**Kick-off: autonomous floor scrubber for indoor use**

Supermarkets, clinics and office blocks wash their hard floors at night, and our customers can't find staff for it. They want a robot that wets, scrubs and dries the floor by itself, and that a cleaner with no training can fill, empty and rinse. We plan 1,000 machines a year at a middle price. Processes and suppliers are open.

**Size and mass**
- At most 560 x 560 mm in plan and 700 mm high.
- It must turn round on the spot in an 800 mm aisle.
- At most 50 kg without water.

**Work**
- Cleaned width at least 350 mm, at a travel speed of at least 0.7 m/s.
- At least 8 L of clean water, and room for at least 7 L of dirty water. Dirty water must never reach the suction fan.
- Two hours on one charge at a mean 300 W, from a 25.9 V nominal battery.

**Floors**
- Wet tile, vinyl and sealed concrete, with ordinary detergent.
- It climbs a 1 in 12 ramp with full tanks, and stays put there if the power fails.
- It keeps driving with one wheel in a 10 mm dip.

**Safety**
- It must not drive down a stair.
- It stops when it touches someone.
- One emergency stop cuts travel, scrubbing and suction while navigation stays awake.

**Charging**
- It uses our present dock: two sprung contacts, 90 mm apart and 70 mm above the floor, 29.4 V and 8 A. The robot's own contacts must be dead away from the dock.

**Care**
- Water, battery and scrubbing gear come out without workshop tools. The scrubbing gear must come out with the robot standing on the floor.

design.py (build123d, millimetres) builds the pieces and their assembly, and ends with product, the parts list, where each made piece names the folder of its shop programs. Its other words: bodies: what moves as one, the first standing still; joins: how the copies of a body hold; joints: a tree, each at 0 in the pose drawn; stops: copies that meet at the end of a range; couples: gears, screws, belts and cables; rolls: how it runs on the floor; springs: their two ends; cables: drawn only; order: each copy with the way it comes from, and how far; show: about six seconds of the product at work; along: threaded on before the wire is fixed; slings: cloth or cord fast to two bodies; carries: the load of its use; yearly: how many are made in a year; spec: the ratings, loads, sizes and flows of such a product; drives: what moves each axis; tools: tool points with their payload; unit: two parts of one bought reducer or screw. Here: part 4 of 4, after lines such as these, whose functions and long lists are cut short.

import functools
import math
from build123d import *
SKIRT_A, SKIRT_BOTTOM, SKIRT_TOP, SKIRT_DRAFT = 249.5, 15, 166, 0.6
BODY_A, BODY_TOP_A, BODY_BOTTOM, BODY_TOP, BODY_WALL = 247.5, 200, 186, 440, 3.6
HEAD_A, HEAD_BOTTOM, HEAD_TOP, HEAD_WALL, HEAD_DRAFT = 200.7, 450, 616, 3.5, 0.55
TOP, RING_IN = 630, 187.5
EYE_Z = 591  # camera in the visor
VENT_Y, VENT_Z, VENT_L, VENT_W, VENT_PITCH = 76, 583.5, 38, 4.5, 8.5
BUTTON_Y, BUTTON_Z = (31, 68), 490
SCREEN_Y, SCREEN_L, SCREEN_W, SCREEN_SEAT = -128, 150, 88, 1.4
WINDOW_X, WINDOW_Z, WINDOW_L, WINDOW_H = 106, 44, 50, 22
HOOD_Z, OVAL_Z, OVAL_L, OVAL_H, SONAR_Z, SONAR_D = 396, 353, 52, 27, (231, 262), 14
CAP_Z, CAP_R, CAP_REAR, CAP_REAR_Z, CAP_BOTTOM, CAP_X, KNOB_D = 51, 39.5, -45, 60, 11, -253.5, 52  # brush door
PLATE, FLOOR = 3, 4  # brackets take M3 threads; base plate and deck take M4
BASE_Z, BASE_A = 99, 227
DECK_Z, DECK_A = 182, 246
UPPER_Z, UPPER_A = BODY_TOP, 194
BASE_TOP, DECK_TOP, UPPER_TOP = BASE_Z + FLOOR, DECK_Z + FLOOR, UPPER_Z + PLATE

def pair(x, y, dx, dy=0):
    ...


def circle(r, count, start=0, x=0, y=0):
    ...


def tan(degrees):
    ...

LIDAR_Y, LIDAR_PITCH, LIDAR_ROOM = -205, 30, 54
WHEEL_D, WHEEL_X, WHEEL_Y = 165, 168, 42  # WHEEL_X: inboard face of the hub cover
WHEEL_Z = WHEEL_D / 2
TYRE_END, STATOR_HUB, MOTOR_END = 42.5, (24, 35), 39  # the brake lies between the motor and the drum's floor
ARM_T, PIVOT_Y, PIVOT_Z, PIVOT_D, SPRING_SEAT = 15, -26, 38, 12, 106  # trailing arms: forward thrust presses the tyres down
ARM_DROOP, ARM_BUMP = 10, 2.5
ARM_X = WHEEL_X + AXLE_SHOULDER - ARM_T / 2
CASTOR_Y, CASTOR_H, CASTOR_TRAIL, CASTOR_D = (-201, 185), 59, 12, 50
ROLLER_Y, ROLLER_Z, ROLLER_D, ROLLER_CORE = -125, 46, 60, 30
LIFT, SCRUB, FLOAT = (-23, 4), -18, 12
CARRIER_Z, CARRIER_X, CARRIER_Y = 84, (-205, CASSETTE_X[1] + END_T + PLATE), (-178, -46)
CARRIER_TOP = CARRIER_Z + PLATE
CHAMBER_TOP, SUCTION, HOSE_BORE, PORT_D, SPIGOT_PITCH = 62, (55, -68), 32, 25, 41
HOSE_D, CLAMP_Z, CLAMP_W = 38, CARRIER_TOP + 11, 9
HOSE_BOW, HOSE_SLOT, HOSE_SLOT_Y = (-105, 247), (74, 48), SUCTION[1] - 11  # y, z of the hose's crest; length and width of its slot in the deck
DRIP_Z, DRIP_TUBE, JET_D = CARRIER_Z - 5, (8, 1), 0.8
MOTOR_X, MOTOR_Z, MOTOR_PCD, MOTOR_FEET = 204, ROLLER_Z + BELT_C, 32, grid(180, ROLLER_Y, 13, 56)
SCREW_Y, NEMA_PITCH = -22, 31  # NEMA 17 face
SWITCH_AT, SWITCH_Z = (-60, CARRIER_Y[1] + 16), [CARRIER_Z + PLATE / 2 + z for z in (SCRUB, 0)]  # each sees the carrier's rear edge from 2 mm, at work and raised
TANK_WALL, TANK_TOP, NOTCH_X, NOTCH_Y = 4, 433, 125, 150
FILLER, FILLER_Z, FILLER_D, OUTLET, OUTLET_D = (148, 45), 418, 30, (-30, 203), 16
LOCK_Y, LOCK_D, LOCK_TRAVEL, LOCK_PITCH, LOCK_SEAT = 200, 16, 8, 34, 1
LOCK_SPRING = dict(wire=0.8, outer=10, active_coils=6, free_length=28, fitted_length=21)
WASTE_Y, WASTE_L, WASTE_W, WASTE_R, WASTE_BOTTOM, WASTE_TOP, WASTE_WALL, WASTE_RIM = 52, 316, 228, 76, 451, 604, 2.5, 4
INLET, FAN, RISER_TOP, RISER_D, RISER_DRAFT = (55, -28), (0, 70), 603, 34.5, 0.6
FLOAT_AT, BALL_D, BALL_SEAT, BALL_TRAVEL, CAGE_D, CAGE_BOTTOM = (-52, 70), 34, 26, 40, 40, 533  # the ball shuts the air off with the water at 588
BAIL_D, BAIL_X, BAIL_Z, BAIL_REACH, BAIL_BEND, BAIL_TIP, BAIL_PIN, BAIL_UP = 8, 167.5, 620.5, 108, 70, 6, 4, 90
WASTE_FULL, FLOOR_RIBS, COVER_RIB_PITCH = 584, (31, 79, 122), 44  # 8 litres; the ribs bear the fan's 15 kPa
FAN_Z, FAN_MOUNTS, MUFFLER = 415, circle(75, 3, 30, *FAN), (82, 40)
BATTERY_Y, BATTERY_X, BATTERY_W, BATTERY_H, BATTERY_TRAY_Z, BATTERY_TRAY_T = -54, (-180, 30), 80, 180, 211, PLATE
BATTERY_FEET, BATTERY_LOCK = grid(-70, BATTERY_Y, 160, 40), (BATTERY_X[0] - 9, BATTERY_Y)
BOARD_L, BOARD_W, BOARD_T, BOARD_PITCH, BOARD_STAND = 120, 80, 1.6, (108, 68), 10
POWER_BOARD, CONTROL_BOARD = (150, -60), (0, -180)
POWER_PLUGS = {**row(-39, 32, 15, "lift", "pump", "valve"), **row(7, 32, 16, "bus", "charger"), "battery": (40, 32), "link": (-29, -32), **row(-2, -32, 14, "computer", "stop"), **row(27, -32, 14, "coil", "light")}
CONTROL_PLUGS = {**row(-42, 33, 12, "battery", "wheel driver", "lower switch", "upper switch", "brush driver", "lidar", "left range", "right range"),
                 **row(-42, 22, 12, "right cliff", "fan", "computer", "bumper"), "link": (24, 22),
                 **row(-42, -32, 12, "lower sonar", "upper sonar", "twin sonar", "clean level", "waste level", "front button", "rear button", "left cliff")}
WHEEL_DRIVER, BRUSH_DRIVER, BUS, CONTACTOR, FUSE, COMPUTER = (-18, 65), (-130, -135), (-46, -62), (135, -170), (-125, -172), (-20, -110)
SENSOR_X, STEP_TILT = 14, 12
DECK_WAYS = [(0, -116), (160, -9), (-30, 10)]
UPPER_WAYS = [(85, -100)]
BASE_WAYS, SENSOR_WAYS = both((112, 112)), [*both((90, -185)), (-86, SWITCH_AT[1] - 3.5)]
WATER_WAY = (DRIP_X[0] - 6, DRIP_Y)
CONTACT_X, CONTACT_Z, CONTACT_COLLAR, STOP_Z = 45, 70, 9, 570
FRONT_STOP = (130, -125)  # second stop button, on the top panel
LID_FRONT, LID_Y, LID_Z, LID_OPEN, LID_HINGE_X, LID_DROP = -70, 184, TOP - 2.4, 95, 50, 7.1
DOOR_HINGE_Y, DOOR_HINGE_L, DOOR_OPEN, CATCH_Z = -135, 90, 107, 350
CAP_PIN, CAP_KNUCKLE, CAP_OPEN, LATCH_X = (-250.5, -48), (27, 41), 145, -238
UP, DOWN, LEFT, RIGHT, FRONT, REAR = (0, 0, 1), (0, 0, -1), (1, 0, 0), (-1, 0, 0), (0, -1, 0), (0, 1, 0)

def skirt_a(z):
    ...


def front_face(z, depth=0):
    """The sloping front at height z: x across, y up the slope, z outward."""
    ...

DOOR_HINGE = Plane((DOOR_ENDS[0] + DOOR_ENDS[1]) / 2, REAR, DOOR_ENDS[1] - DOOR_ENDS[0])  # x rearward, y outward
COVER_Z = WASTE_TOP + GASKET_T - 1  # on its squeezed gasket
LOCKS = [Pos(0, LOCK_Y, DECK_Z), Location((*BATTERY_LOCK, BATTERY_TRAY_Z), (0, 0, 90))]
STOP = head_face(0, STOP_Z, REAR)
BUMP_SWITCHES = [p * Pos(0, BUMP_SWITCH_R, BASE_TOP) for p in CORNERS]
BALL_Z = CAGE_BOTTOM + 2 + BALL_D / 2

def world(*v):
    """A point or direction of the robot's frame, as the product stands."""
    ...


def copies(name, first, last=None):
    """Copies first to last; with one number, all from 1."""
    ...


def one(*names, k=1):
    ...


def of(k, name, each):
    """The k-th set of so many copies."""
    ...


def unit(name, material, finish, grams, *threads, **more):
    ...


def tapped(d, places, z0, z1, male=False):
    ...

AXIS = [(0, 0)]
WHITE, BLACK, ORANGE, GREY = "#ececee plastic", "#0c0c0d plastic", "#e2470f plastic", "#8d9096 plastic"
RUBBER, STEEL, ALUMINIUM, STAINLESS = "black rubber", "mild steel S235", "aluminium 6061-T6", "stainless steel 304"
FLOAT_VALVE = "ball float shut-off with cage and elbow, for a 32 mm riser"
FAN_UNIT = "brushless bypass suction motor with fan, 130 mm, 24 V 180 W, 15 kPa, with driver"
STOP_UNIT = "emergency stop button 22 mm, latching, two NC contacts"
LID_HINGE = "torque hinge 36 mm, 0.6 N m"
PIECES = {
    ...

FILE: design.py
    "Level sensor": unit("capacitive level sensor, self-adhesive, 5 V", "ABS", BLACK, 4),
    "Sensor pad": unit("double-sided foam mounting pad 20 x 30 x 5", "foam", "#303032 foam", 0.3),
    "Float cage": unit(FLOAT_VALVE, "PP", WHITE, 26),
    "Float ball": unit(FLOAT_VALVE, "PP", WHITE, 6),
    "Hose cuff": unit("hose cuff 32", "rubber", RUBBER, 9),
    "Hose clamp": unit("worm drive hose clamp 25 to 40, 9 wide", "stainless steel", "stainless steel", 14),
    "Battery": unit("lithium battery pack 7S, 25.9 V 25 Ah, with protection board, thermistor and CAN", "ABS", "#23262b plastic", 5300),
    "Battery plug": unit("keyed battery plug, 50 A, with four signal pins", "PA6", "#c0281e plastic", 25),
    "Twin sonar": unit("twin ultrasonic range sensor, 5 V", "ABS", "#cfd0d4 plastic", 20),
    "Round sonar": unit("ultrasonic range sensor 14 mm, 5 V", "aluminium", "chrome", 8),
    "Depth camera": unit("depth camera, USB, 5 V 2.5 W", "aluminium", BLACK, 90, tapped(3, pair(0, 0, 45), 0, -6)),
    "Door catch": unit("magnetic catch, 15 N", "ABS", WHITE, 9),
    "Door strike": unit("strike plate for a magnetic catch", "steel", "zinc steel", 1.5),
    "Fan": unit(FAN_UNIT, "PP", BLACK, 800),
    "Impeller": unit(FAN_UNIT, "aluminium", "aluminium", 70),
    "Fan cuff": unit("silicone hose cuff 32", "silicone", RUBBER, 9),
    "Muffler": unit("exhaust silencer 32, foam lined, with tail pipe", "PP", BLACK, 90),
    "Fan mount": unit("rubber bobbin mount 15 x 25, female M4", "rubber", RUBBER, 9, tapped(4, AXIS, 0, 8), tapped(4, AXIS, UPPER_Z - FAN_Z, UPPER_Z - FAN_Z - 8)),
    "Computer": unit("fanless navigation computer with 4G and Wi-Fi, 12 V 15 W", "aluminium", "#26282c paint", 520),
    "Screen": unit("6 inch touch screen, picture 133 x 75 under glass 150 x 88, 5 V 3 W", "glass", "#1b2f78 plastic", 170),
    "Head camera": unit("USB camera module, 5 V 1 W", "ABS", BLACK, 6),
    "Speaker": unit("speaker 36 mm, 4 ohm 3 W", "steel", BLACK, 14),
    "Push button": unit("panel push button 16 mm, two poles, 1 A", "aluminium", "#d9dade plastic", 12, tapped(16, AXIS, 0, -15, True)),
    "Button nut": unit("panel nut M16 x 1", "brass", "nickel", 1.9, tapped(16, AXIS, 0, 3)),
    "Stop button body": unit(STOP_UNIT, "PA6", "#e0b81e plastic", 30, tapped(22, AXIS, 0, -14, True)),
    "Stop button head": unit(STOP_UNIT, "PA6", "#c0281e plastic", 10),
    "Stop button nut": unit("panel nut M22 x 1", "PA6", BLACK, 3, tapped(22, AXIS, 0, 5)),
    "Light strip": unit("side-bending LED strip, self-adhesive, 24 V 6 W", "silicone", WHITE, 20),
    "Lid strap": unit("polyester webbing strap 10 x 0.8 with two eyelets", "webbing", "black fabric", 2),
    "Lid hinge foot": unit(LID_HINGE, "zinc", "blackened steel", 7, tapped(3, pair(0, -3, 28), HEAD_TOP - LID_Z, HEAD_TOP - LID_Z + 6)),
    "Lid hinge leaf": unit(LID_HINGE, "steel", "blackened steel", 6),
}

SIDES = [("left", 1, 1), ("right", 2, -1)]
ENDS = [("front", 1), ("rear", 2)]
CASSETTE = one("Cassette body", "Drive end", "Bearing end", "Retaining bar", "Bar pivot screw", "Thumb screw", "Pull knob", "Front blade", "Blade") + copies("Drive end screw", 3) + copies("Bearing end screw", 3) \
    + copies("Cassette magnet", 2) + ["Brush bearing outer ring-3"]
BODIES = {
    "frame": ["Base plate-1"],
    **{f"{side} arm": one("Suspension arm", "Axle", "Lead bush", "Stator", "Brake body", "Axle washer", "Axle nut", k=k) + of(k, "Arm bush", 2) + of(k, "Hub bearing inner ring", 2) for side, k, s in SIDES},
    **{f"{side} wheel": one("Hub drum", "Magnet ring", "Brake disc", "Hub cover", "Tyre", "Hub seal", "Hub O-ring", "Encoder ring", k=k)
       + of(k, "Hub bearing outer ring", 2) + of(k, "Hub screw", 6) + of(k, "Brake screw", 3) for side, k, s in SIDES},
    **{f"{end} castor": one("Castor hood", k=k) for end, k in ENDS},
    **{f"{end} castor wheels": one("Castor wheels", k=k) for end, k in ENDS},
    "lead nut": ["Lead nut-1"],
    "carrier": one("Carrier", "Suction spigot", "Hose cuff", "Hose clamp", "Spigot gasket", "Drip bar", "Drip elbow", "Drip cap", "Motor bracket", "Brush motor", "Spindle housing", "Spindle seal", "Belt")
    + [c for name in ("Lead nut screw", "Guide pin", "Guide screw", "Stop sleeve", "Stop washer", "Stop screw", "Rail", "Spigot screw", "Drip clip", "Clip screw", "Housing screw", "Brush bearing outer ring") for c in copies(name, 2)]
    + copies("Rail screw", 8) + copies("Bracket screw", 4) + copies("Brush motor screw", 4)
    + CASSETTE,  # with the brush door open the cassette slides out along the rails, and takes the roller off its spindle
    "roller": one("Spindle", "Shim", "Pulley", "Set screw", "Brush", "Drive plug", "Idle plug") + copies("Brush bearing inner ring", 3),
    "brush motor shaft": ["Brush motor shaft-1", "Pulley-2", "Set screw-2"],
    "lead screw": ["Lead screw-1"],
    "impeller": ["Impeller-1"],
    "lidar head": ["Lidar head-1"],
    "lid": one("Lid", "Strap screw") + copies("Lid hinge leaf", 2) + copies("Hinge leaf screw", 8),
    "battery door": one("Battery door", "Door arm", "Door strike"),
    "brush door": one("Brush door", "Scuff strip", "Brush door pin"),
    "knob": one("Door knob", "Latch tongue", "Latch washer", "Latch screw", "Wave washer"),
    "tank button": ["Lock button-1"],
    "battery button": ["Lock button-2"],
    "clean tank": one("Clean tank", "Filler plug", "Tank valve"),
    "battery": one("Battery", "Battery plug"),
    "waste tank": one("Waste tank", "Float cage", "Filter"),
    "float ball": ["Float ball-1"],
    "bail": ["Bail-1"] + copies("Bail pin", 2),
    "tank cover": one("Tank cover", "Tank gasket"),
    "stop button": ["Stop button head-1"],
    "front stop button": ["Stop button head-2"],
}


def joined(how, *pairs):
    return [[a if a[-1].isdigit() else a + "-1", b if b[-1].isdigit() else b + "-1", how] for a, b in pairs]


JOINS = [
    *[j for side, k, s in SIDES for j in (
        *joined("press", one("Stator", "Axle", k=k), one("Brake body", "Axle", k=k), one("Hub seal", "Hub cover", k=k),
                *zip(of(k, "Hub bearing outer ring", 2), one("Hub cover", "Hub drum", k=k)), *[(c, f"Suspension arm-{k}") for c in of(k, "Arm bush", 2)],
                one("Stop sleeve", "Guide pin", k=k), (f"Bail pin-{k}", "Bail")),
        *joined("glue", one("Magnet ring", "Hub drum", k=k), one("Encoder ring", "Hub cover", k=k), one("Lead bush", "Axle", k=k), one("Range sensor", "Low window", k=k), one("Step sensor", "Low window", k=k),
                (f"Brush bearing outer ring-{k}", "Spindle housing"),  # retaining compound
                (f"Low window-{k}", "Skirt"), (f"Cassette magnet-{k}", "Drive end"), (f"Round sonar-{k}", "Front shell")),
        *joined("overmould", one("Tyre", "Hub drum", k=k)),
        *joined("clamp", (f"Drip clip-{k}", "Drip bar")),
        *joined("magnet", (f"Cassette magnet-{k}", "Carrier")))],
    *joined("press", ("Spindle seal", "Spindle housing"), *[(f"Brush bearing inner ring-{k}", "Spindle") for k in (1, 2)],
            ("Brush bearing inner ring-3", "Idle plug"), ("Idle plug", "Brush"), ("Drive plug", "Brush"), ("Filler plug", "Clean tank"),
            ("Fan cuff", "Fan"), ("Muffler", "Fan"), ("Hose cuff", "Suction spigot"), ("Float cage", "Waste tank"), ("Filter", "Float cage")),
    *joined("clamp", ("Hose clamp", "Hose cuff")),
    *joined("press", ("Battery plug", "Battery")),  # it latches in its socket and belongs to the harness: it is pulled before the battery comes out
    *joined("press", *[(c, "Front shell") for c in copies("Shell insert", 6)]),  # melted in hot
    *joined("glue", ("Spigot gasket", "Suction spigot"), ("Edge strip", "Skirt"), ("Brush door hinge", "Skirt"), ("Scuff strip", "Brush door"), ("Camera window", "Front shell"),
            ("Twin sonar", "Front shell"), ("Door bracket", "Front shell"), ("Door catch", "Front shell"), ("Door arm", "Battery door"), ("Door strike", "Battery door"),
            ("Level sensor-1", "Tank socket"), ("Sensor pad", "Upper post-1"), ("Level sensor-2", "Sensor pad"),
            ("Port gasket-1", "Neck tray"), ("Port gasket-2", "Neck tray"), ("Tank gasket", "Tank cover"),
            ("Visor", "Head shell"), ("Head camera", "Head shell"), ("Speaker", "Head shell"), ("Light strip", "Head shell"), ("Light ring", "Head shell"), ("Screen", "Top panel")),
    *joined("glue", ("Door pin", "Door bracket"), ("Brush door pin", "Brush door")),  # a drop of cyanoacrylate at each end
    *joined("press", ("Drip elbow", "Drip bar"), ("Drip cap", "Drip bar")),  # gripped by the fittings' collets and sealed by their O-rings
    *joined("weld", ("Tank valve", "Clean tank")),  # spin welded
]


def joint(name, kind, on, where, axis, span=None, moves=None, **more):
    return {"name": name, "type": kind, "on": on, "moves": moves or name, "at": world(*where), "axis": world(*axis), **({"range": list(span)} if span else {}), **more}


JOINTS = [
    *[j for side, k, s in SIDES for j in (
        joint(f"{side} suspension", "hinge", "frame", (s * ARM_X, PIVOT_Y, PIVOT_Z), LEFT, (-ARM_DROOP, ARM_BUMP), f"{side} arm"),
        joint(f"{side} wheel", "hinge", f"{side} arm", (s * WHEEL_X, WHEEL_Y, WHEEL_Z), LEFT))],
    *[j for (end, k), y in zip(ENDS, CASTOR_Y) for j in (
        joint(f"{end} castor", "hinge", "frame", (0, y, CASTOR_H), UP),
        joint(f"{end} castor wheels", "hinge", f"{end} castor", (0, y + CASTOR_TRAIL, CASTOR_D / 2), LEFT))],
    joint("lift", "slide", "frame", (0, SCREW_Y, CARRIER_Z), UP, LIFT, "lead nut"),
    joint("float", "slide", "lead nut", (0, SCREW_Y, CARRIER_Z), UP, (0, FLOAT), "carrier", after={"lift": LIFT[0]}),  # the floor lifts the carrier off the nut
    joint("lead screw", "hinge", "frame", (0, SCREW_Y, BASE_Z), UP),
    joint("roller", "hinge", "carrier", (0, ROLLER_Y, ROLLER_Z), LEFT),
    joint("brush motor shaft", "hinge", "carrier", (MOTOR_X, ROLLER_Y, MOTOR_Z), LEFT),
    joint("fan", "hinge", "frame", (*FAN, FAN_Z), UP, moves="impeller"),
    joint("lidar", "hinge", "frame", (0, LIDAR_Y, BASE_TOP), UP, moves="lidar head"),
    joint("lid", "hinge", "frame", (0, LID_Y, LID_Z), RIGHT, (0, LID_OPEN), holds_by=one("Lid hinge leaf", "Lid hinge foot")),
    joint("battery door", "hinge", "frame", DOOR_HINGE.origin, DOOR_HINGE.z_dir, (0, DOOR_OPEN), holds_by="hand"),  # the magnetic catch keeps it shut
    joint("knob", "hinge", "brush door", (CAP_X, ROLLER_Y, CAP_Z), RIGHT, (0, 90), holds_by=one("Wave washer", "Brush door")),
    joint("brush door", "hinge", "frame", (*CAP_PIN, CAP_Z), DOWN, (0, CAP_OPEN), after={"knob": 90}, holds_by="hand"),
    joint("tank button", "slide", "frame", (0, LOCK_Y, DECK_Z), DOWN, (0, LOCK_TRAVEL)),
    joint("battery button", "slide", "frame", (*BATTERY_LOCK, BATTERY_TRAY_Z), DOWN, (0, LOCK_TRAVEL)),
    joint("clean tank", "slide", "frame", (0, NOTCH_Y, DECK_TOP), REAR, (0, 240), after={"tank button": LOCK_TRAVEL}, comes_out=True),  # drawn back off its socket, it is lifted by both grips
    joint("battery", "slide", "frame", (0, BATTERY_Y, BATTERY_TRAY_Z), RIGHT, (0, 280), after={"battery door": DOOR_OPEN, "battery button": LOCK_TRAVEL}, comes_out=True),
    joint("waste tank", "slide", "frame", (0, WASTE_Y, WASTE_BOTTOM), UP, (0, 185), after={"lid": LID_OPEN}, comes_out=True, holds_by="hand"),
    joint("tank cover", "slide", "waste tank", (0, WASTE_Y, COVER_Z), UP, (0, 30), after={"lid": LID_OPEN, "bail": BAIL_UP}, comes_out=True, holds_by="hand"),
    joint("bail", "hinge", "waste tank", (0, WASTE_Y, BAIL_Z), LEFT, (0, BAIL_UP), after={"lid": LID_OPEN}, holds_by="hand"),
    joint("float ball", "slide", "waste tank", (*FLOAT_AT, BALL_Z), UP, (0, BALL_TRAVEL)),
    joint("stop button", "slide", "frame", STOP.position, -STOP.z_axis.direction, (0, 5)),
    joint("front stop button", "slide", "frame", (*FRONT_STOP, TOP), DOWN, (0, 5)),
]


# ---------------------------------------------------------------- wiring
def cable(d, colour, *points, ways=None):
    """A point is x, y, z, then the body that carries it if that isn't the frame."""
    places = [Vector(p[:3]) for p in points]
    steps = [(b - a).normalized() for a, b in zip(places, places[1:])]
    ways = ways or [(a + b).normalized() for a, b in zip(steps[:1] + steps, steps + steps[-1:])]
    return {"d": d, "finish": f"{colour} rubber", "through": [[p[3] if len(p) > 3 else "frame", world(*p[:3]), world(*w)] for p, w in zip(points, ways)]}


def down(way, z, seat, reach=8):
    """Two points that lead a cable down through the grommet in the plate at z; seat is its place in the bore, in twelfths of a turn from +x towards +y."""
    x, y = circle(7, 12, 0, *way)[seat % 12] if seat else way
    return [(x, y, z + PLATE + reach), (x, y, z - reach)]


def up(*where, **more):
    return down(*where, **more)[::-1]


FRONT_WAY, SIDE_WAY, REAR_WAY = DECK_WAYS
PLUGS = DECK_TOP + BOARD_STAND + BOARD_T + 10  # the top of the boards' plugs


def control(plug, board=CONTROL_BOARD, plugs=CONTROL_PLUGS):
    """Up from a plug on the control board."""
    x, y = plugs[plug]
    return [(board[0] + x, board[1] + y, PLUGS + h) for h in (0, 8)]


def power(plug):
    return control(plug, POWER_BOARD, POWER_PLUGS)


def bump(corner, x):
    """Inward from a terminal of a bump switch."""
    return [tuple((BUMP_SWITCHES[corner] * Pos(x, y, 5)).position) for y in (-8, -18)]


def stud(x, y):
    """Down onto a stud of the bus block."""
    return [(BUS[0] + x, BUS[1] + y, BASE_TOP + h) for h in (30, 18)]


CORES = [("red", 1.6), ("black", -1.6)]
SENSOR_BACK = 16.6 - skirt_a(WINDOW_Z)
TRUNK = [(78, -128, 270), (85, -104, 380)]


def to_head(seat):
    return [*TRUNK, *up(UPPER_WAYS[0], UPPER_Z, seat, reach=12)]


def suction_hose():
    """Two S bends bow it forward; they straighten as the carrier goes down."""
    foot, crest, head = Vector(*SUCTION, CARRIER_TOP + 30), Vector(SUCTION[0], *HOSE_BOW), Vector(*INLET, UPPER_TOP - 16)
    points, ways = [(*foot, "carrier")], [UP]
    for start, end in ((foot, crest), (crest, head)):
        chord = (end - start).normalized()
        points += [tuple((start + end) / 2), tuple(end)]
        ways += [chord * 2 * chord.Z - Vector(UP), UP]
    return cable(HOSE_D, "grey", *points, ways=ways)


CABLES = [
    cable(5, "red", (-202, -82, 251, "battery"), (-214, -94, 247), (-205, -120, 226), (-170, -162, 204), (-149, -172, 200)),  # battery to fuse
    cable(5, "black", (-202, -74, 251, "battery"), (-220, -90, 236), (-198, -110, 215), (-140, -106, 212), (-35, -110, 222), *down(FRONT_WAY, DECK_Z, 6), (-40, -85, 150), *stud(0, -6)),  # battery to bus
    cable(5, "red", (-101, -172, 200), (-82, -160, 212), (-55, -138, 240), (70, -142, 262), (118, -168, 256), (125, -170, 236)),  # fuse to contactor
    cable(5, "red", (145, -170, 236), (132, -158, 264), (85, -144, 255), (28, -126, 222), *down(FRONT_WAY, DECK_Z, 12), (-25, -85, 150), *stud(14, -6)),  # contactor to bus
    cable(7, "black", *stud(-14, 6)[::-1], (-56, -40, 142), (-50, -15, 130), (-48, 3, 117), (-48, 13, 117)),  # bus to wheel driver
    cable(5, "black", *stud(-14, -6)[::-1], (-70, -86, 140), (-98, -94, 135), (-115, -95, 120), (-115, -106, 115)),  # bus to brush driver
    cable(6, "black", *stud(0, 6)[::-1], (-35, -45, 155), (40, -8, 162), (95, 16, 164), (135, 14, 163), *up(SIDE_WAY, DECK_Z, 5), (160, -15, 228), *power("bus")[::-1]),  # bus to power board
    cable(4, "red", (-101, -168, 204), (-80, -150, 222), (0, -132, 250), (62, -132, 250), (92, -102, 248), (135, -70, 246), (178, -40, 234), *power("battery")[::-1]),  # fuse to power board
    cable(3, "blue", *power("coil"), (178, -105, 232), (165, -150, 215), (155, -165, 205)),  # contactor coil
    *[cable(6, "black", (WHEEL_DRIVER[0] + s * 71, 76, 117), *bow, *down(BASE_WAYS[k - 1], BASE_Z, 9), (s * 102, 92, 70), (s * 88, 62, 72),
            *[(s * (WHEEL_X + z), WHEEL_Y, WHEEL_Z + r, f"{side} arm") for z, r in ((-64, 0), (-48, 0), (-20, 0), (-4, 0), (3, 0), (12, 2.4), (18.6, 9), (21, 18), (21, 27))])
      for (side, k, s), bow in zip(SIDES, ([(74, 80, 124), (100, 96, 128)], [(-108, 78, 126), (-113, 96, 128)]))],  # driver to hub motors: phases, Hall sensors, encoder and brake
    *[cable(3, "yellow", *[(s * (WHEEL_X + z), WHEEL_Y, WHEEL_Z + 24, f"{side} arm") for z in (30, MOTOR_END)]) for side, k, s in SIDES],  # two cores go on to each brake
    cable(5, "black", (-145, -106, 115), (-142, -96, 128), (-110, -102, 152), (0, -104, 150), (66, -112, 150), (92, -125, 122), (MOTOR_X - 100, ROLLER_Y, MOTOR_Z, "carrier")),  # brush motor
    cable(4, "grey", *power("lift"), (125, -16, 228), (150, -10, 216), *down(SIDE_WAY, DECK_Z, 7), (135, 14, 171), (100, 14, 172), (40, 6, 165), (4, 2, 152), (0, 2, 136)),  # lift motor
    cable(5, "black", *stud(-14, 6)[::-1], (-52, -30, 150), *up(REAR_WAY, DECK_Z, 6), (-34, 18, 250), (-10, 55, 290), (0, 70, 310)),  # bus to fan
    cable(3, "green", *control("fan"), (-10, -132, 240), (60, -132, 230), (84, -100, 232), (82, -20, 262), (46, 8, 272), (16, 55, 292), (8, 70, 310)),  # its speed signal
    cable(3, "grey", *power("pump"), (112, -14, 232), (85, -2, 230), (20, 2, 225), (-40, 0, 215), (-62, 2, 208), (-62, 10, 208)),  # pump
    cable(3, "grey", *power("valve"), (125, -10, 240), (85, 6, 245), (45, 16, 248), (8, 36, 248), (0, 40, 232)),  # water valve
    cable(4, "red", (51, 243, 70), (72, 226, 78), (100, 180, 84), (114, 132, 80), *up(BASE_WAYS[0], BASE_Z, 2), (116, 70, 150), (124, 16, 160), *up(SIDE_WAY, DECK_Z, 2), (175, -15, 226), *power("charger")[::-1]),  # charge contacts
    cable(4, "black", (-51, 243, 70), (-72, 226, 78), (-100, 180, 84), (-114, 132, 80), *up(BASE_WAYS[1], BASE_Z, 4), (-102, 60, 150), (-75, -30, 152), *stud(14, 6)),

    cable(5, "grey", *control("link"), (50, -148, 238), (90, -112, 240), (108, -96, 232), *power("link")[::-1]),  # control board to power board
    cable(3, "green", *control("wheel driver"), (-18, -134, 226), *down(FRONT_WAY, DECK_Z, 3), (20, -70, 158), (26, -10, 145), (20, 4, 122), (20, 13, 117)),  # CAN to the wheel driver
    cable(3, "green", *control("brush driver"), (0, -132, 222), *down(FRONT_WAY, DECK_Z, 5), (-40, -105, 160), (-110, -96, 142), (-130, -98, 122), (-130, -106, 115)),  # brush driver's signals
    cable(3, "green", (-202, -78, 255, "battery"), (-212, -92, 254), (-190, -110, 245), (-130, -148, 238), (-70, -160, 230), *control("battery")[::-1]),  # battery's CAN
    cable(4, "grey", *control("lidar"), (10, -132, 224), *down(FRONT_WAY, DECK_Z, 9), (0, -145, 140), (0, -165, 125), (0, LIDAR_Y + 28, 125)),  # lidar
    *[cable(3, "grey", *control(f"{side} range"), (18, -132, 228), *down(FRONT_WAY, DECK_Z, 9 + s), (s * 25, -150, 150), (s * 75, -175, 130), (s * 88, -185, 112), (s * 88, -185, 92), (s * 100, -212, 55),
            (s * (WINDOW_X + SENSOR_X), -222, WINDOW_Z + 3), (s * (WINDOW_X + SENSOR_X), SENSOR_BACK, WINDOW_Z + 3)) for side, k, s in SIDES],  # range sensors
    *[cable(2, "grey", *[(s * (WINDOW_X + i * SENSOR_X), SENSOR_BACK + j, WINDOW_Z - 3) for i, j in ((1, 0), (1, 6), (0, 16), (-1, 6), (-1, 0))]) for side, k, s in SIDES],  # their bus goes on to the step sensors
    *[cable(3, "grey", *control(f"{side} cliff"), (s * 26, -145, 238), (s * 10, -124, 222), *down(FRONT_WAY, DECK_Z, 9 + 2 * s), (s * 28, -152, 155), (s * 78, -172, 134), (s * 92, -185, 114), (s * 92, -185, 96), (s * 104, -193, 88),
            (s * 146, -193, 91)) for side, k, s in SIDES],  # front cliff sensors
    *[cable(3, "grey", *control(f"{side} cliff"), (s * 26, -145, 242), (s * 10, -124, 224), *down(FRONT_WAY, DECK_Z, 3 - s), (s * 16, -70, 164), (s * 34, 0, 152), (s * 54, 76, 150), (s * 100, 110, 132),
            *down(BASE_WAYS[k - 1], BASE_Z, 3), (s * 106, 140, 84), (s * 98, 190, 89), (s * 106, 208, 91), (s * 116, 209, 91)) for side, k, s in SIDES],  # rear cliff sensors, in series on the same plugs: the front one's output is their supply
    cable(3, "grey", *control("bumper"), (-4, -132, 224), *down(FRONT_WAY, DECK_Z, 10), (28, -154, 148), (110, -170, 128), *bump(0, 4)[::-1]),  # bump switches, in series
    *[cable(3, "grey", *bump(front, -4 * s), (s * 160, -150, 146), (s * 158, -70, 148), (s * 126, -16, 146), (s * 124, 60, 146), (s * 136, 136, 130), *bump(rear, 4 * s)[::-1]) for s, front, rear in ((1, 0, 1), (-1, 3, 2))],
    cable(3, "grey", *bump(1, -4), (120, 162, 110), (-120, 162, 110), *bump(2, 4)[::-1]),
    *[cable(3, "grey", *control(f"{name} switch"), (-8, -130, 226), *down(FRONT_WAY, DECK_Z, 4), (-50, -92, 166), (-82, -52, 140), *[(SENSOR_WAYS[2][0], SENSOR_WAYS[2][1] + j, h) for h in (112, 96)],
            (-82, SWITCH_AT[1] - 3.5, z + 3), (SWITCH_AT[0] - 13, SWITCH_AT[1] - 3.5, z)) for name, z, j in zip(("lower", "upper"), SWITCH_Z, (1.6, -1.6))],  # lift switches
    *[cable(3, "grey", *control(f"{name} sonar"), (-24, -203, z - 4), tuple(front_face(z, 26).origin), tuple(front_face(z, 16).origin)) for name, z in zip(("lower", "upper"), SONAR_Z)],  # sonars
    cable(3, "grey", *control("twin sonar"), (-14, -185, 300), tuple(front_face(OVAL_Z, 28).origin), tuple(front_face(OVAL_Z, 16.6).origin)),
    cable(3, "grey", *control("clean level"), (4, -165, 246), (70, -130, 256), (86, -90, 256), (84, -12, 255), (44, 14, 258), (24, 100, 250), (-20, 128, 230), (OUTLET[0], NOTCH_Y - 7, OUTLET[1] + 21)),  # clean water level
    cable(4, "black", *power("computer"), (130, -98, 260), *to_head(0)[1:], (76, -106, 474), (58, -110, 466), (45, -110, 466)),  # 12 V to the computer
    cable(3, "grey", *control("computer"), *to_head(8), (74, -112, 472), (58, -120, 466), (45, -120, 466)),  # its serial line
    cable(4, "grey", (45, -130, 466), (62, -128, 472), (80, -115, 474), *down(UPPER_WAYS[0], UPPER_Z, 9, reach=12), (78, -150, 398), (54, -192, 390), (38, -194, 390)),  # depth camera
    cable(4, "grey", (-20, -110, 476), (-20, -110, 520), (0, SCREEN_Y, 590), (0, SCREEN_Y, TOP - 9)),  # screen
    cable(3, "grey", (-10, -140, 476), (-10, -142, 520), (-2, -172, 585), (0, -190, EYE_Z)),  # head camera
    *[cable(1.5, colour, (-85, -100, 466 + h), (-120, -90, 490 + h), (-158, -40, 530 + h), (-163, 3, 548 + h), (-172, 45, 575 + h), (-190.5, VENT_Y - 13, VENT_Z + h)) for colour, h in CORES],  # speaker
    *[cable(3, "grey", *control(f"{end} button"), *to_head(4 + k), (60, -70, 490), (-100, -70, 495), (-152, -35, 484), (-162, 3, 480), (-164, y - 12, BUTTON_Z - 3), (-174.3, y, BUTTON_Z)) for (end, k), y in zip(ENDS, BUTTON_Y)],  # buttons
    cable(3, "blue", (-202, -78, 248, "battery"), (-216, -96, 256), (-190, -116, 252), (-125, -152, 250), (0, -134, 258), *to_head(7), (60, -70, 494), (-100, -70, 499), (-152, -35, 488), (-162, 3, 484),
          (-164, BUTTON_Y[0] - 12, BUTTON_Z + 2), (-174.3, BUTTON_Y[0], BUTTON_Z + 3)),  # on and off
    cable(4, "yellow", *power("stop"), (140, -95, 250), *to_head(2)[1:], (92, -100, 500), (118, -122, 560), *[(FRONT_STOP[0] - 4, FRONT_STOP[1], TOP - h) for h in (42, 26)]),  # front stop button
    cable(4, "yellow", *[(FRONT_STOP[0] + 4, FRONT_STOP[1], TOP - h) for h in (26, 42)], (146, -90, 530), (152, -35, 480), (162, 3, 480), (164, 90, 480), (142, 142, 480), (95, 174, 490), (30, 176, 560), (10.5, 180, STOP_Z)),  # on to the rear one, in series
    *[cable(1.5, colour, *[(x, y + h / 2, z) for x, y, z in (*power("light"), (170, -90, 260), *to_head(11)[1:], (130, -80, 500), (185, -42, 580), (RING_IN + 5, -40, 604), (RING_IN + 5, -40, HEAD_TOP))])
      for colour, h in CORES],  # light strip
    cable(3, "grey", *control("waste level"), (20, -180, 250), *to_head(3), (130, -72, 500), (165, -40, 572), (161.5, -18, 582), (160.5, -6, WASTE_FULL)),  # waste water level
    suction_hose(),
    cable(6, "blue", (OUTLET[0], NOTCH_Y - 44, OUTLET[1]), (-30, 94, 208), (-34, 80, 245), (-46, 64, 262), (-52, 62, 238)),  # water: tank, pump, valve, drip bar
    cable(6, "blue", (-72, 62, 238), (-66, 70, 275), (-15, 92, 250), (0, 84, 204), (0, 64, 197)),
    cable(6, "blue", (0, 16, 197), (-2, 4, 204), (-18, 4, 216), *down(REAR_WAY, DECK_Z, 0), (-70, -28, 160), (-150, -40, 160), (-182, -120, 158), (*WATER_WAY, 128), (*WATER_WAY, DRIP_Z + 16, "carrier")),
]


# ---------------------------------------------------------------- order of assembly
def fit(names, way=UP, travel=40, **more):
    names = [names] if isinstance(names, str) else names
    return {"put": [n if n[-1].isdigit() or n[0] == "@" else n + "-1" for n in names], "from": world(*way), "travel": travel, **more}


def group(name, first, *steps):
    return {"group": name, "steps": [{"put": fit(first)["put"]}, *steps]}


def bearing(name, k):
    return one(f"{name} bearing inner ring", f"{name} bearing outer ring", k=k)


def wheel_steps(side, k, s):
    out, inward = (s, 0, 0), (-s, 0, 0)
    return [
        group(f"{side} arm", f"Suspension arm-{k}", fit(f"Arm bush-{2 * k - 1}", LEFT), fit(f"Arm bush-{2 * k}", RIGHT), fit(f"Pivot sleeve-{k}", inward)),
        fit(f"@{side} arm", DOWN, 110), fit(f"Pivot bolt-{k}", out, 60), fit(f"Pivot washer-{k}", inward), fit(f"Pivot nut-{k}", inward),
        {"put": [f"Droop pad-{k}"], "path": [world(0, 0, 12), world(0, -40, 0), world(0, 0, -100)]}, fit(f"Droop bolt-{k}", out, 60), fit(f"Droop nut-{k}", inward),
        group(f"{side} cover", f"Hub cover-{k}", fit(bearing("Hub", 2 * k - 1), out), fit(f"Hub seal-{k}", inward), fit(f"Encoder ring-{k}", out), fit(f"Hub O-ring-{k}", out)),
        group(f"{side} axle", f"Axle-{k}", fit(f"Stator-{k}", inward, 100), fit(one("Brake body", "Brake disc", k=k), out), fit(f"Lead bush-{k}", inward, 8)),
        group(f"{side} wheel", f"Hub drum-{k}", fit(f"Tyre-{k}", out, 70),  # the tyre is already moulded onto the drum
              fit(bearing("Hub", 2 * k), inward, 80), fit(f"Magnet ring-{k}", inward, 60), fit(f"@{side} axle", inward, 80), fit(of(k, "Brake screw", 3), out),
              fit(f"@{side} cover", inward, 70), fit(of(k, "Hub screw", 6), inward)),
        fit(f"@{side} wheel", out, 120), fit(f"Axle washer-{k}", inward, 25), fit(f"Axle nut-{k}", inward, 25)]


def lock_steps(k):
    return [fit(f"Lock button-{k}", DOWN), fit(f"Lock spring-{k}", DOWN), fit(f"Lock cup-{k}", DOWN), fit(of(k, "Lock screw", 2), DOWN)]


OUT_OF_FRONT = front_face(OVAL_Z).z_dir
# Cables and hoses have no step: each is laid and tied before the plate or shell that covers it goes on
ORDER = [
    {"put": ["Base plate-1"]},
    fit(one("Lift motor", "Lead screw"), UP, 60), fit(copies("Lift motor screw", 4), DOWN),
    fit(copies("Ball bushing", 2)), fit(copies("Bushing screw", 8)),
    fit(one("Lidar", "Lidar head")), fit(copies("Lidar screw", 2), DOWN),
    fit(copies("Cliff sensor", 4), DOWN), fit(copies("Cliff sensor screw", 4), DOWN), fit(copies("Bump stop", 2), DOWN), fit(copies("Bump stop screw", 2)),
    fit(copies("Bump switch", 4)), fit(copies("Bump switch screw", 8)),
    group("switches", "Switch bracket", fit(copies("Limit switch", 2), FRONT), fit(copies("Limit switch screw", 2), FRONT)),
    fit(["@switches"], DOWN, 70), fit(copies("Switch bracket screw", 2), DOWN),
    fit(one("Wheel driver", "Brush driver", "Bus block")), fit(copies("Driver screw", 8)),
    fit(copies("Lower post", 6)), fit(copies("Base screw", 6), DOWN), fit(copies("Skirt standoff", 6)), fit(copies("Skirt mount", 6)), fit(copies("Base grommet", 2) + copies("Small grommet", 3)),
    fit(copies("Pivot lug", 4), DOWN), fit(copies("Lug screw", 8), DOWN),
    *[step for side in SIDES for step in wheel_steps(*side)],
    group("spindle", "Spindle housing", fit(bearing("Brush", 1), LEFT), fit(bearing("Brush", 2), LEFT), fit("Spindle seal", RIGHT), fit("Spindle", RIGHT, 60)),
    group("brush motor", "Motor bracket", fit(one("Brush motor", "Brush motor shaft"), RIGHT, 70), fit(copies("Brush motor screw", 4), LEFT)),
    group("drip bar", "Drip bar", fit("Drip clip-1", RIGHT, 60), fit("Drip clip-2", LEFT, 80), fit("Drip elbow", RIGHT), fit("Drip cap", LEFT)),
    group("carrier", "Carrier", fit(copies("Guide pin", 2)), fit(copies("Guide screw", 2), DOWN), fit(copies("Stop sleeve", 2), UP, 100), fit("Lead nut", DOWN), fit(copies("Lead nut screw", 2), DOWN),
          fit(copies("Rail", 2), DOWN), fit(copies("Rail screw", 8), DOWN), fit("Suction spigot"), fit(copies("Spigot screw", 2)), fit("Spigot gasket", DOWN), fit("Hose cuff"), fit("Hose clamp"),
          fit("@drip bar", DOWN), fit(copies("Clip screw", 2), DOWN), fit("@spindle", LEFT), fit(copies("Housing screw", 2), LEFT),
          fit("@brush motor", UP, 60), fit(copies("Bracket screw", 4), DOWN), fit("Shim", LEFT), fit(copies("Pulley", 2), LEFT), fit(copies("Set screw", 2), FRONT),
          {"put": ["Belt-1"], "in_place": "wound"}),  # the endless belt is slipped over the pulleys with the motor let down
    fit("@carrier", DOWN, 190), fit(copies("Stop washer", 2)), fit(copies("Stop screw", 2)),
    *[step for end, k in ENDS for step in (
        group(f"{end} castor", f"Castor bracket-{k}", fit(one("Castor mount", "Castor hood", "Castor wheels", k=k), DOWN), fit(f"Castor nut-{k}", UP, 60)),
        fit(f"@{end} castor", DOWN), fit(of(k, "Castor bracket screw", 4), DOWN))],
    fit(copies("Wheel spring", 2)),
    group("skirt", "Skirt", fit(copies("Low window", 2), REAR), fit(copies("Range sensor", 2) + copies("Step sensor", 2), REAR),
          fit(copies("Charge contact", 2), REAR), fit(copies("Contact washer", 2), FRONT), fit(copies("Contact ring terminal", 2), FRONT), fit(copies("Contact nut", 2), FRONT)),
    fit("@skirt", UP, 180), fit("Slit liner"), fit(copies("Skirt screw", 6)),
    group("battery tray", "Battery tray", *lock_steps(2), fit("Battery pin", RIGHT)),
    group("deck", "Deck", fit(copies("Spring spigot", 2), DOWN), fit(copies("Spring spigot screw", 2)), *lock_steps(1), fit(copies("Deck grommet", 3)),
          fit(copies("Middle post", 4)), fit(copies("Post screw", 4), DOWN)),
    fit("@deck", UP, 60), fit(copies("Deck screw", 6)),
    fit(copies("Tray standoff", 4)), fit("@battery tray", UP, 260), fit(copies("Battery tray screw", 4)),
    fit(one("Contactor", "Fuse holder", "Pump", "Water valve", "Tank socket")), fit(copies("Unit screw", 10)), fit("Level sensor-1"),
    fit(copies("Board standoff", 8)), fit(one("Power board", "Control board")), fit(copies("Board screw", 8)),
    group("fan", one("Fan", "Impeller"), fit("Fan cuff"), fit("Muffler", DOWN), fit(copies("Fan mount", 3)), fit(copies("Fan screw", 3), DOWN)),
    group("camera", "Camera bracket", fit("Depth camera", FRONT), fit(copies("Camera screw", 2), REAR)),
    group("upper floor", "Upper deck", fit("Upper grommet"), fit("Neck tray"), fit("@fan", DOWN), fit(copies("Mount screw", 3)), fit("@camera", DOWN), fit(copies("Camera bracket screw", 2)),
          fit(copies("Camera bracket nut", 2), DOWN, 8)),
    fit("@upper floor", UP, 360), fit(copies("Tray screw", 4)),
    fit("Battery", RIGHT, 280, aside={"Lock button-2": [0, 0, -LOCK_TRAVEL]}), fit("Battery plug", RIGHT),
    fit("Computer"), fit(copies("Computer screw", 4)), fit(copies("Computer nut", 4), DOWN, 12), fit(copies("Port gasket", 2)),
    group("battery door", "Battery door", fit("Door strike", LEFT)),
    group("front shell", "Front shell", fit(copies("Shell insert", 6)), fit("Camera window", DOWN, 10), fit("Twin sonar", -OUT_OF_FRONT), fit(copies("Round sonar", 2), OUT_OF_FRONT),
          fit("Door catch", LEFT), fit("Door bracket", LEFT), fit("Door arm", -DOOR_HINGE.y_dir), fit("Door pin", -DOOR_HINGE.z_dir, 180), fit("@battery door", RIGHT)),
    fit("@front shell", FRONT, 280), fit(copies("Shell screw", 6)),
    group("lid", "Lid", fit([c for k in (1, 2) for c in one("Lid hinge foot", "Lid hinge leaf", k=k)], DOWN), fit(copies("Hinge leaf screw", 8), DOWN),
          fit("Lid strap", DOWN), fit("Strap screw", DOWN, aside={"Lid strap-1": world(15, 0, 0)})),  # only the strap's loose end is held aside
    group("panel", "Top panel", fit("Screen"), fit(one("Stop button body", "Stop button head", k=2)), fit("Stop button nut-2", DOWN)),
    group("head", "Head shell", fit("Visor", FRONT, 220), fit("Head camera", REAR), fit("Speaker", LEFT), fit(copies("Push button", 2), RIGHT), fit(copies("Button nut", 2), LEFT),
          fit(one("Stop button body", "Stop button head"), REAR), fit("Stop button nut", FRONT), fit(copies("Upper post", 4), DOWN, 180), fit(copies("Head screw sleeve", 4)), fit(copies("Head screw", 4)),
          fit("Sensor pad", RIGHT), fit("Level sensor-2", RIGHT),
          fit("Light strip"), fit("Light ring"), fit("@panel"), fit(copies("Panel screw", 4), DOWN),
          fit("@lid"), fit(copies("Hinge foot screw", 4), DOWN), fit("Strap bolt", DOWN),
          {"put": ["Strap nut-1"], "path": [world(0, 0, 5), world(-40, 0, 0), world(0, 0, -200)]}),  # a fitter raises the lid for this nut
    group("tank cover", "Tank cover", fit("Tank gasket", DOWN)),
    fit("@head", UP, 200), fit(copies("Neck screw", 4), DOWN),
    group("float", one("Float cage", "Float ball"), fit("Filter", DOWN, 80)),
    group("waste tank", "Waste tank", fit("@float", UP, 100), fit("@tank cover"), fit("Bail"), fit("Bail pin-1", LEFT), fit("Bail pin-2", RIGHT)),
    fit("@waste tank", UP, 200, aside={name: world(0, 20, 260) for name in BODIES["lid"]}),  # the lid is swung open for it
    group("clean tank", "Clean tank", fit("Tank valve", FRONT), fit("Filler plug")),
    fit("@clean tank", REAR, 250, aside={"Lock button-1": [0, 0, -LOCK_TRAVEL]}),
    group("roller", "Brush", fit("Drive plug", LEFT), fit("Idle plug", RIGHT), fit(bearing("Brush", 3), RIGHT)),
    group("cassette", "Cassette body", fit("Front blade", RIGHT, 420), fit("Blade", RIGHT, 420), fit("Drive end", LEFT), fit(copies("Drive end screw", 3), LEFT), fit(copies("Cassette magnet", 2), LEFT),
          fit("@roller", RIGHT, 420), fit("Bearing end", RIGHT), fit(copies("Bearing end screw", 3), RIGHT), fit("Pull knob", RIGHT), fit("Retaining bar", DOWN), fit(one("Bar pivot screw", "Thumb screw"), DOWN)),
    fit("@cassette", RIGHT, 470),
    group("brush door", "Brush door", fit("Scuff strip", RIGHT), fit("Door knob", RIGHT), fit("Wave washer", LEFT), fit("Latch tongue", LEFT), fit("Latch washer", LEFT), fit("Latch screw", LEFT),
          fit("Brush door hinge", REAR), fit("Brush door pin", DOWN, 60)),
    fit("@brush door", (-tan(SKIRT_DRAFT), 0, -1), 100), fit("Edge strip", DOWN),
]

product = {
    "name": "Autonomous floor scrubber",
    "yearly": 1000,
    "pieces": PIECES,
    "bodies": BODIES,
    "joins": JOINS,
    "joints": JOINTS,
    "stops": [{"joint": f"{side} suspension", "at": angle, "between": one("Suspension arm", stop, k=k)} for side, k, s in SIDES for angle, stop in ((ARM_BUMP, "Bump stop"), (-ARM_DROOP, "Droop pad"))]
    + [{"joint": name, "at": LOCK_TRAVEL, "between": one("Lock button", "Lock cup", k=k)} for k, name in ((1, "tank button"), (2, "battery button"))]
    + [{"joint": "lift", "at": LIFT[0], "between": one("Stop washer", "Ball bushing")}, {"joint": "lift", "at": LIFT[1], "between": one("Stop sleeve", "Base plate")}]
    + [{"joint": "float", "at": end, "between": one("Lead nut", stop)} for end, stop in ((0, "Carrier"), (FLOAT, "Lead nut screw"))],
    "slings": [["Lid strap-1", "frame", "lid"]],
    "couples": [{"follows": "lead screw", "drive": "lift", "ratio": -180, "between": one("Lead screw", "Lead nut"), "unit": True},
                {"follows": "brush motor shaft", "drive": "roller", "between": ["Pulley-2", "Pulley-1"], "belt": "Belt-1"}],
    "springs": [{"copy": f"Wheel spring-{k}", "from": [f"{side} arm", world(s * ARM_X, WHEEL_Y, SPRING_SEAT)], "to": ["frame", world(s * ARM_X, WHEEL_Y, DECK_Z)]} for side, k, s in SIDES]
    + [{"copy": f"Lock spring-{k}", "from": ["frame", world(*(p * Pos(0, 0, LOCK_SEAT - LOCK_SPRING["fitted_length"])).position)], "to": [name, world(*(p * Pos(0, 0, LOCK_SEAT)).position)]}
       for k, name, p in zip((1, 2), ("tank button", "battery button"), LOCKS)],
    "rolls": {"along": world(*FRONT), "wheels": [[f"{side} wheel", f"Tyre-{k}"] for side, k, s in SIDES] + [[f"{end} castor wheels", f"Castor wheels-{k}"] for end, k in ENDS]},
    "drives": [*[{"joint": f"{side} wheel", "by": one("Stator", "Magnet ring", k=k), "rated": 5, "peak": 12, "speed": 558, "brake": True} for side, k, s in SIDES],
               {"joint": "roller", "by": one("Brush motor", "Brush motor shaft"), "rated": 1.1, "peak": 2.2, "speed": 3600},
               {"joint": "lift", "by": one("Lift motor", "Lead screw"), "rated": 150, "peak": 250, "speed": 10},
               {"joint": "fan", "by": one("Fan", "Impeller"), "rated": 0.08, "peak": 0.12, "speed": 108000},
               {"joint": "lidar", "by": one("Lidar", "Lidar head"), "rated": 0.002, "peak": 0.005, "speed": 3600}],
    "tools": [{"on": "Brush-1", "at": world(0, ROLLER_Y, ROLLER_Z - ROLLER_D / 2), "payload_kg": 0},
              {"on": "Clean tank-1", "at": world(0, NOTCH_Y, (BODY_BOTTOM + TANK_TOP) / 2), "payload_kg": 10}],  # the water
    # 25.9 V, 30 A peak: battery, 40 A fuse, then (a) the power board's converters and (b) the contactor and the bus block.
    # Bus, cut by either stop button: wheel driver (2 x 15 A) to the hub motors with their Hall sensors, encoders and brakes; brush driver (8 A) to the brush motor;
    #   the fan with its own driver (8 A), set by the control board; through a 3 A fuse, the power board's drivers to lift stepper (1.2 A), pump and valve (0.4 A).
    # 24 V, through a second 3 A fuse on the power board: contactor coil and light strip.
    # On and off: one pole of the front push button wakes the pack's protection board; the other asks the control board to shut it down over CAN.
    # Two stop buttons in series: one contact of each lies in the line to the contactor's coil, the other in the line to an input of the control board.
    #   The rear push button has the brakes held off while the robot is pushed.
    # 12 V, 2 A, from the power board: computer, which feeds screen, speaker and both cameras by USB.
    # 5 V, 2 A, from the power board: control board, lidar, range, step, cliff, sonar and level sensors, lift and bump switches and buttons.
    # Drops: the controller allows 0.7 m/s, and 0.5 m/s down ramps, which a tilt sensor on the control board reports. It stops in 177 and 134; the depth camera and the step sensors look further ahead. It turns and reverses at 0.1 m/s, guarded by the cliff sensors and the bumper.
    # Charging, 29.4 V 8 A: the rear contacts reach the battery through a 10 A fuse and two diodes on the power board, so they are dead off the dock and a flat pack still charges.
    "cables": CABLES,
    "carries": [{"on": ["Clean tank-1"], "newtons": 100}, {"on": ["Waste tank-1"], "newtons": 90}],  # the water
    "order": ORDER,
    "show": [{"move": {"lift": SCRUB + 2, "roller": 720, "lidar": 360, "fan": 720}, "seconds": 1},
             {"move": {"roll": 450, "roller": 3600, "lidar": 1440, "fan": 3600}, "seconds": 2.5, "steady": True},
             {"move": {"lift": 0, "lid": LID_OPEN, "battery door": DOOR_OPEN, "knob": 90}, "seconds": 1},
             {"move": {"bail": BAIL_UP}, "seconds": 0.5},
             {"move": {"waste tank": 185, "brush door": CAP_OPEN}, "seconds": 1.5}],
    "spec": {"size": [500, 500, 655], "grams": 40000, "volts": 25.9, "watts": 300, "run_hours": 2},
}
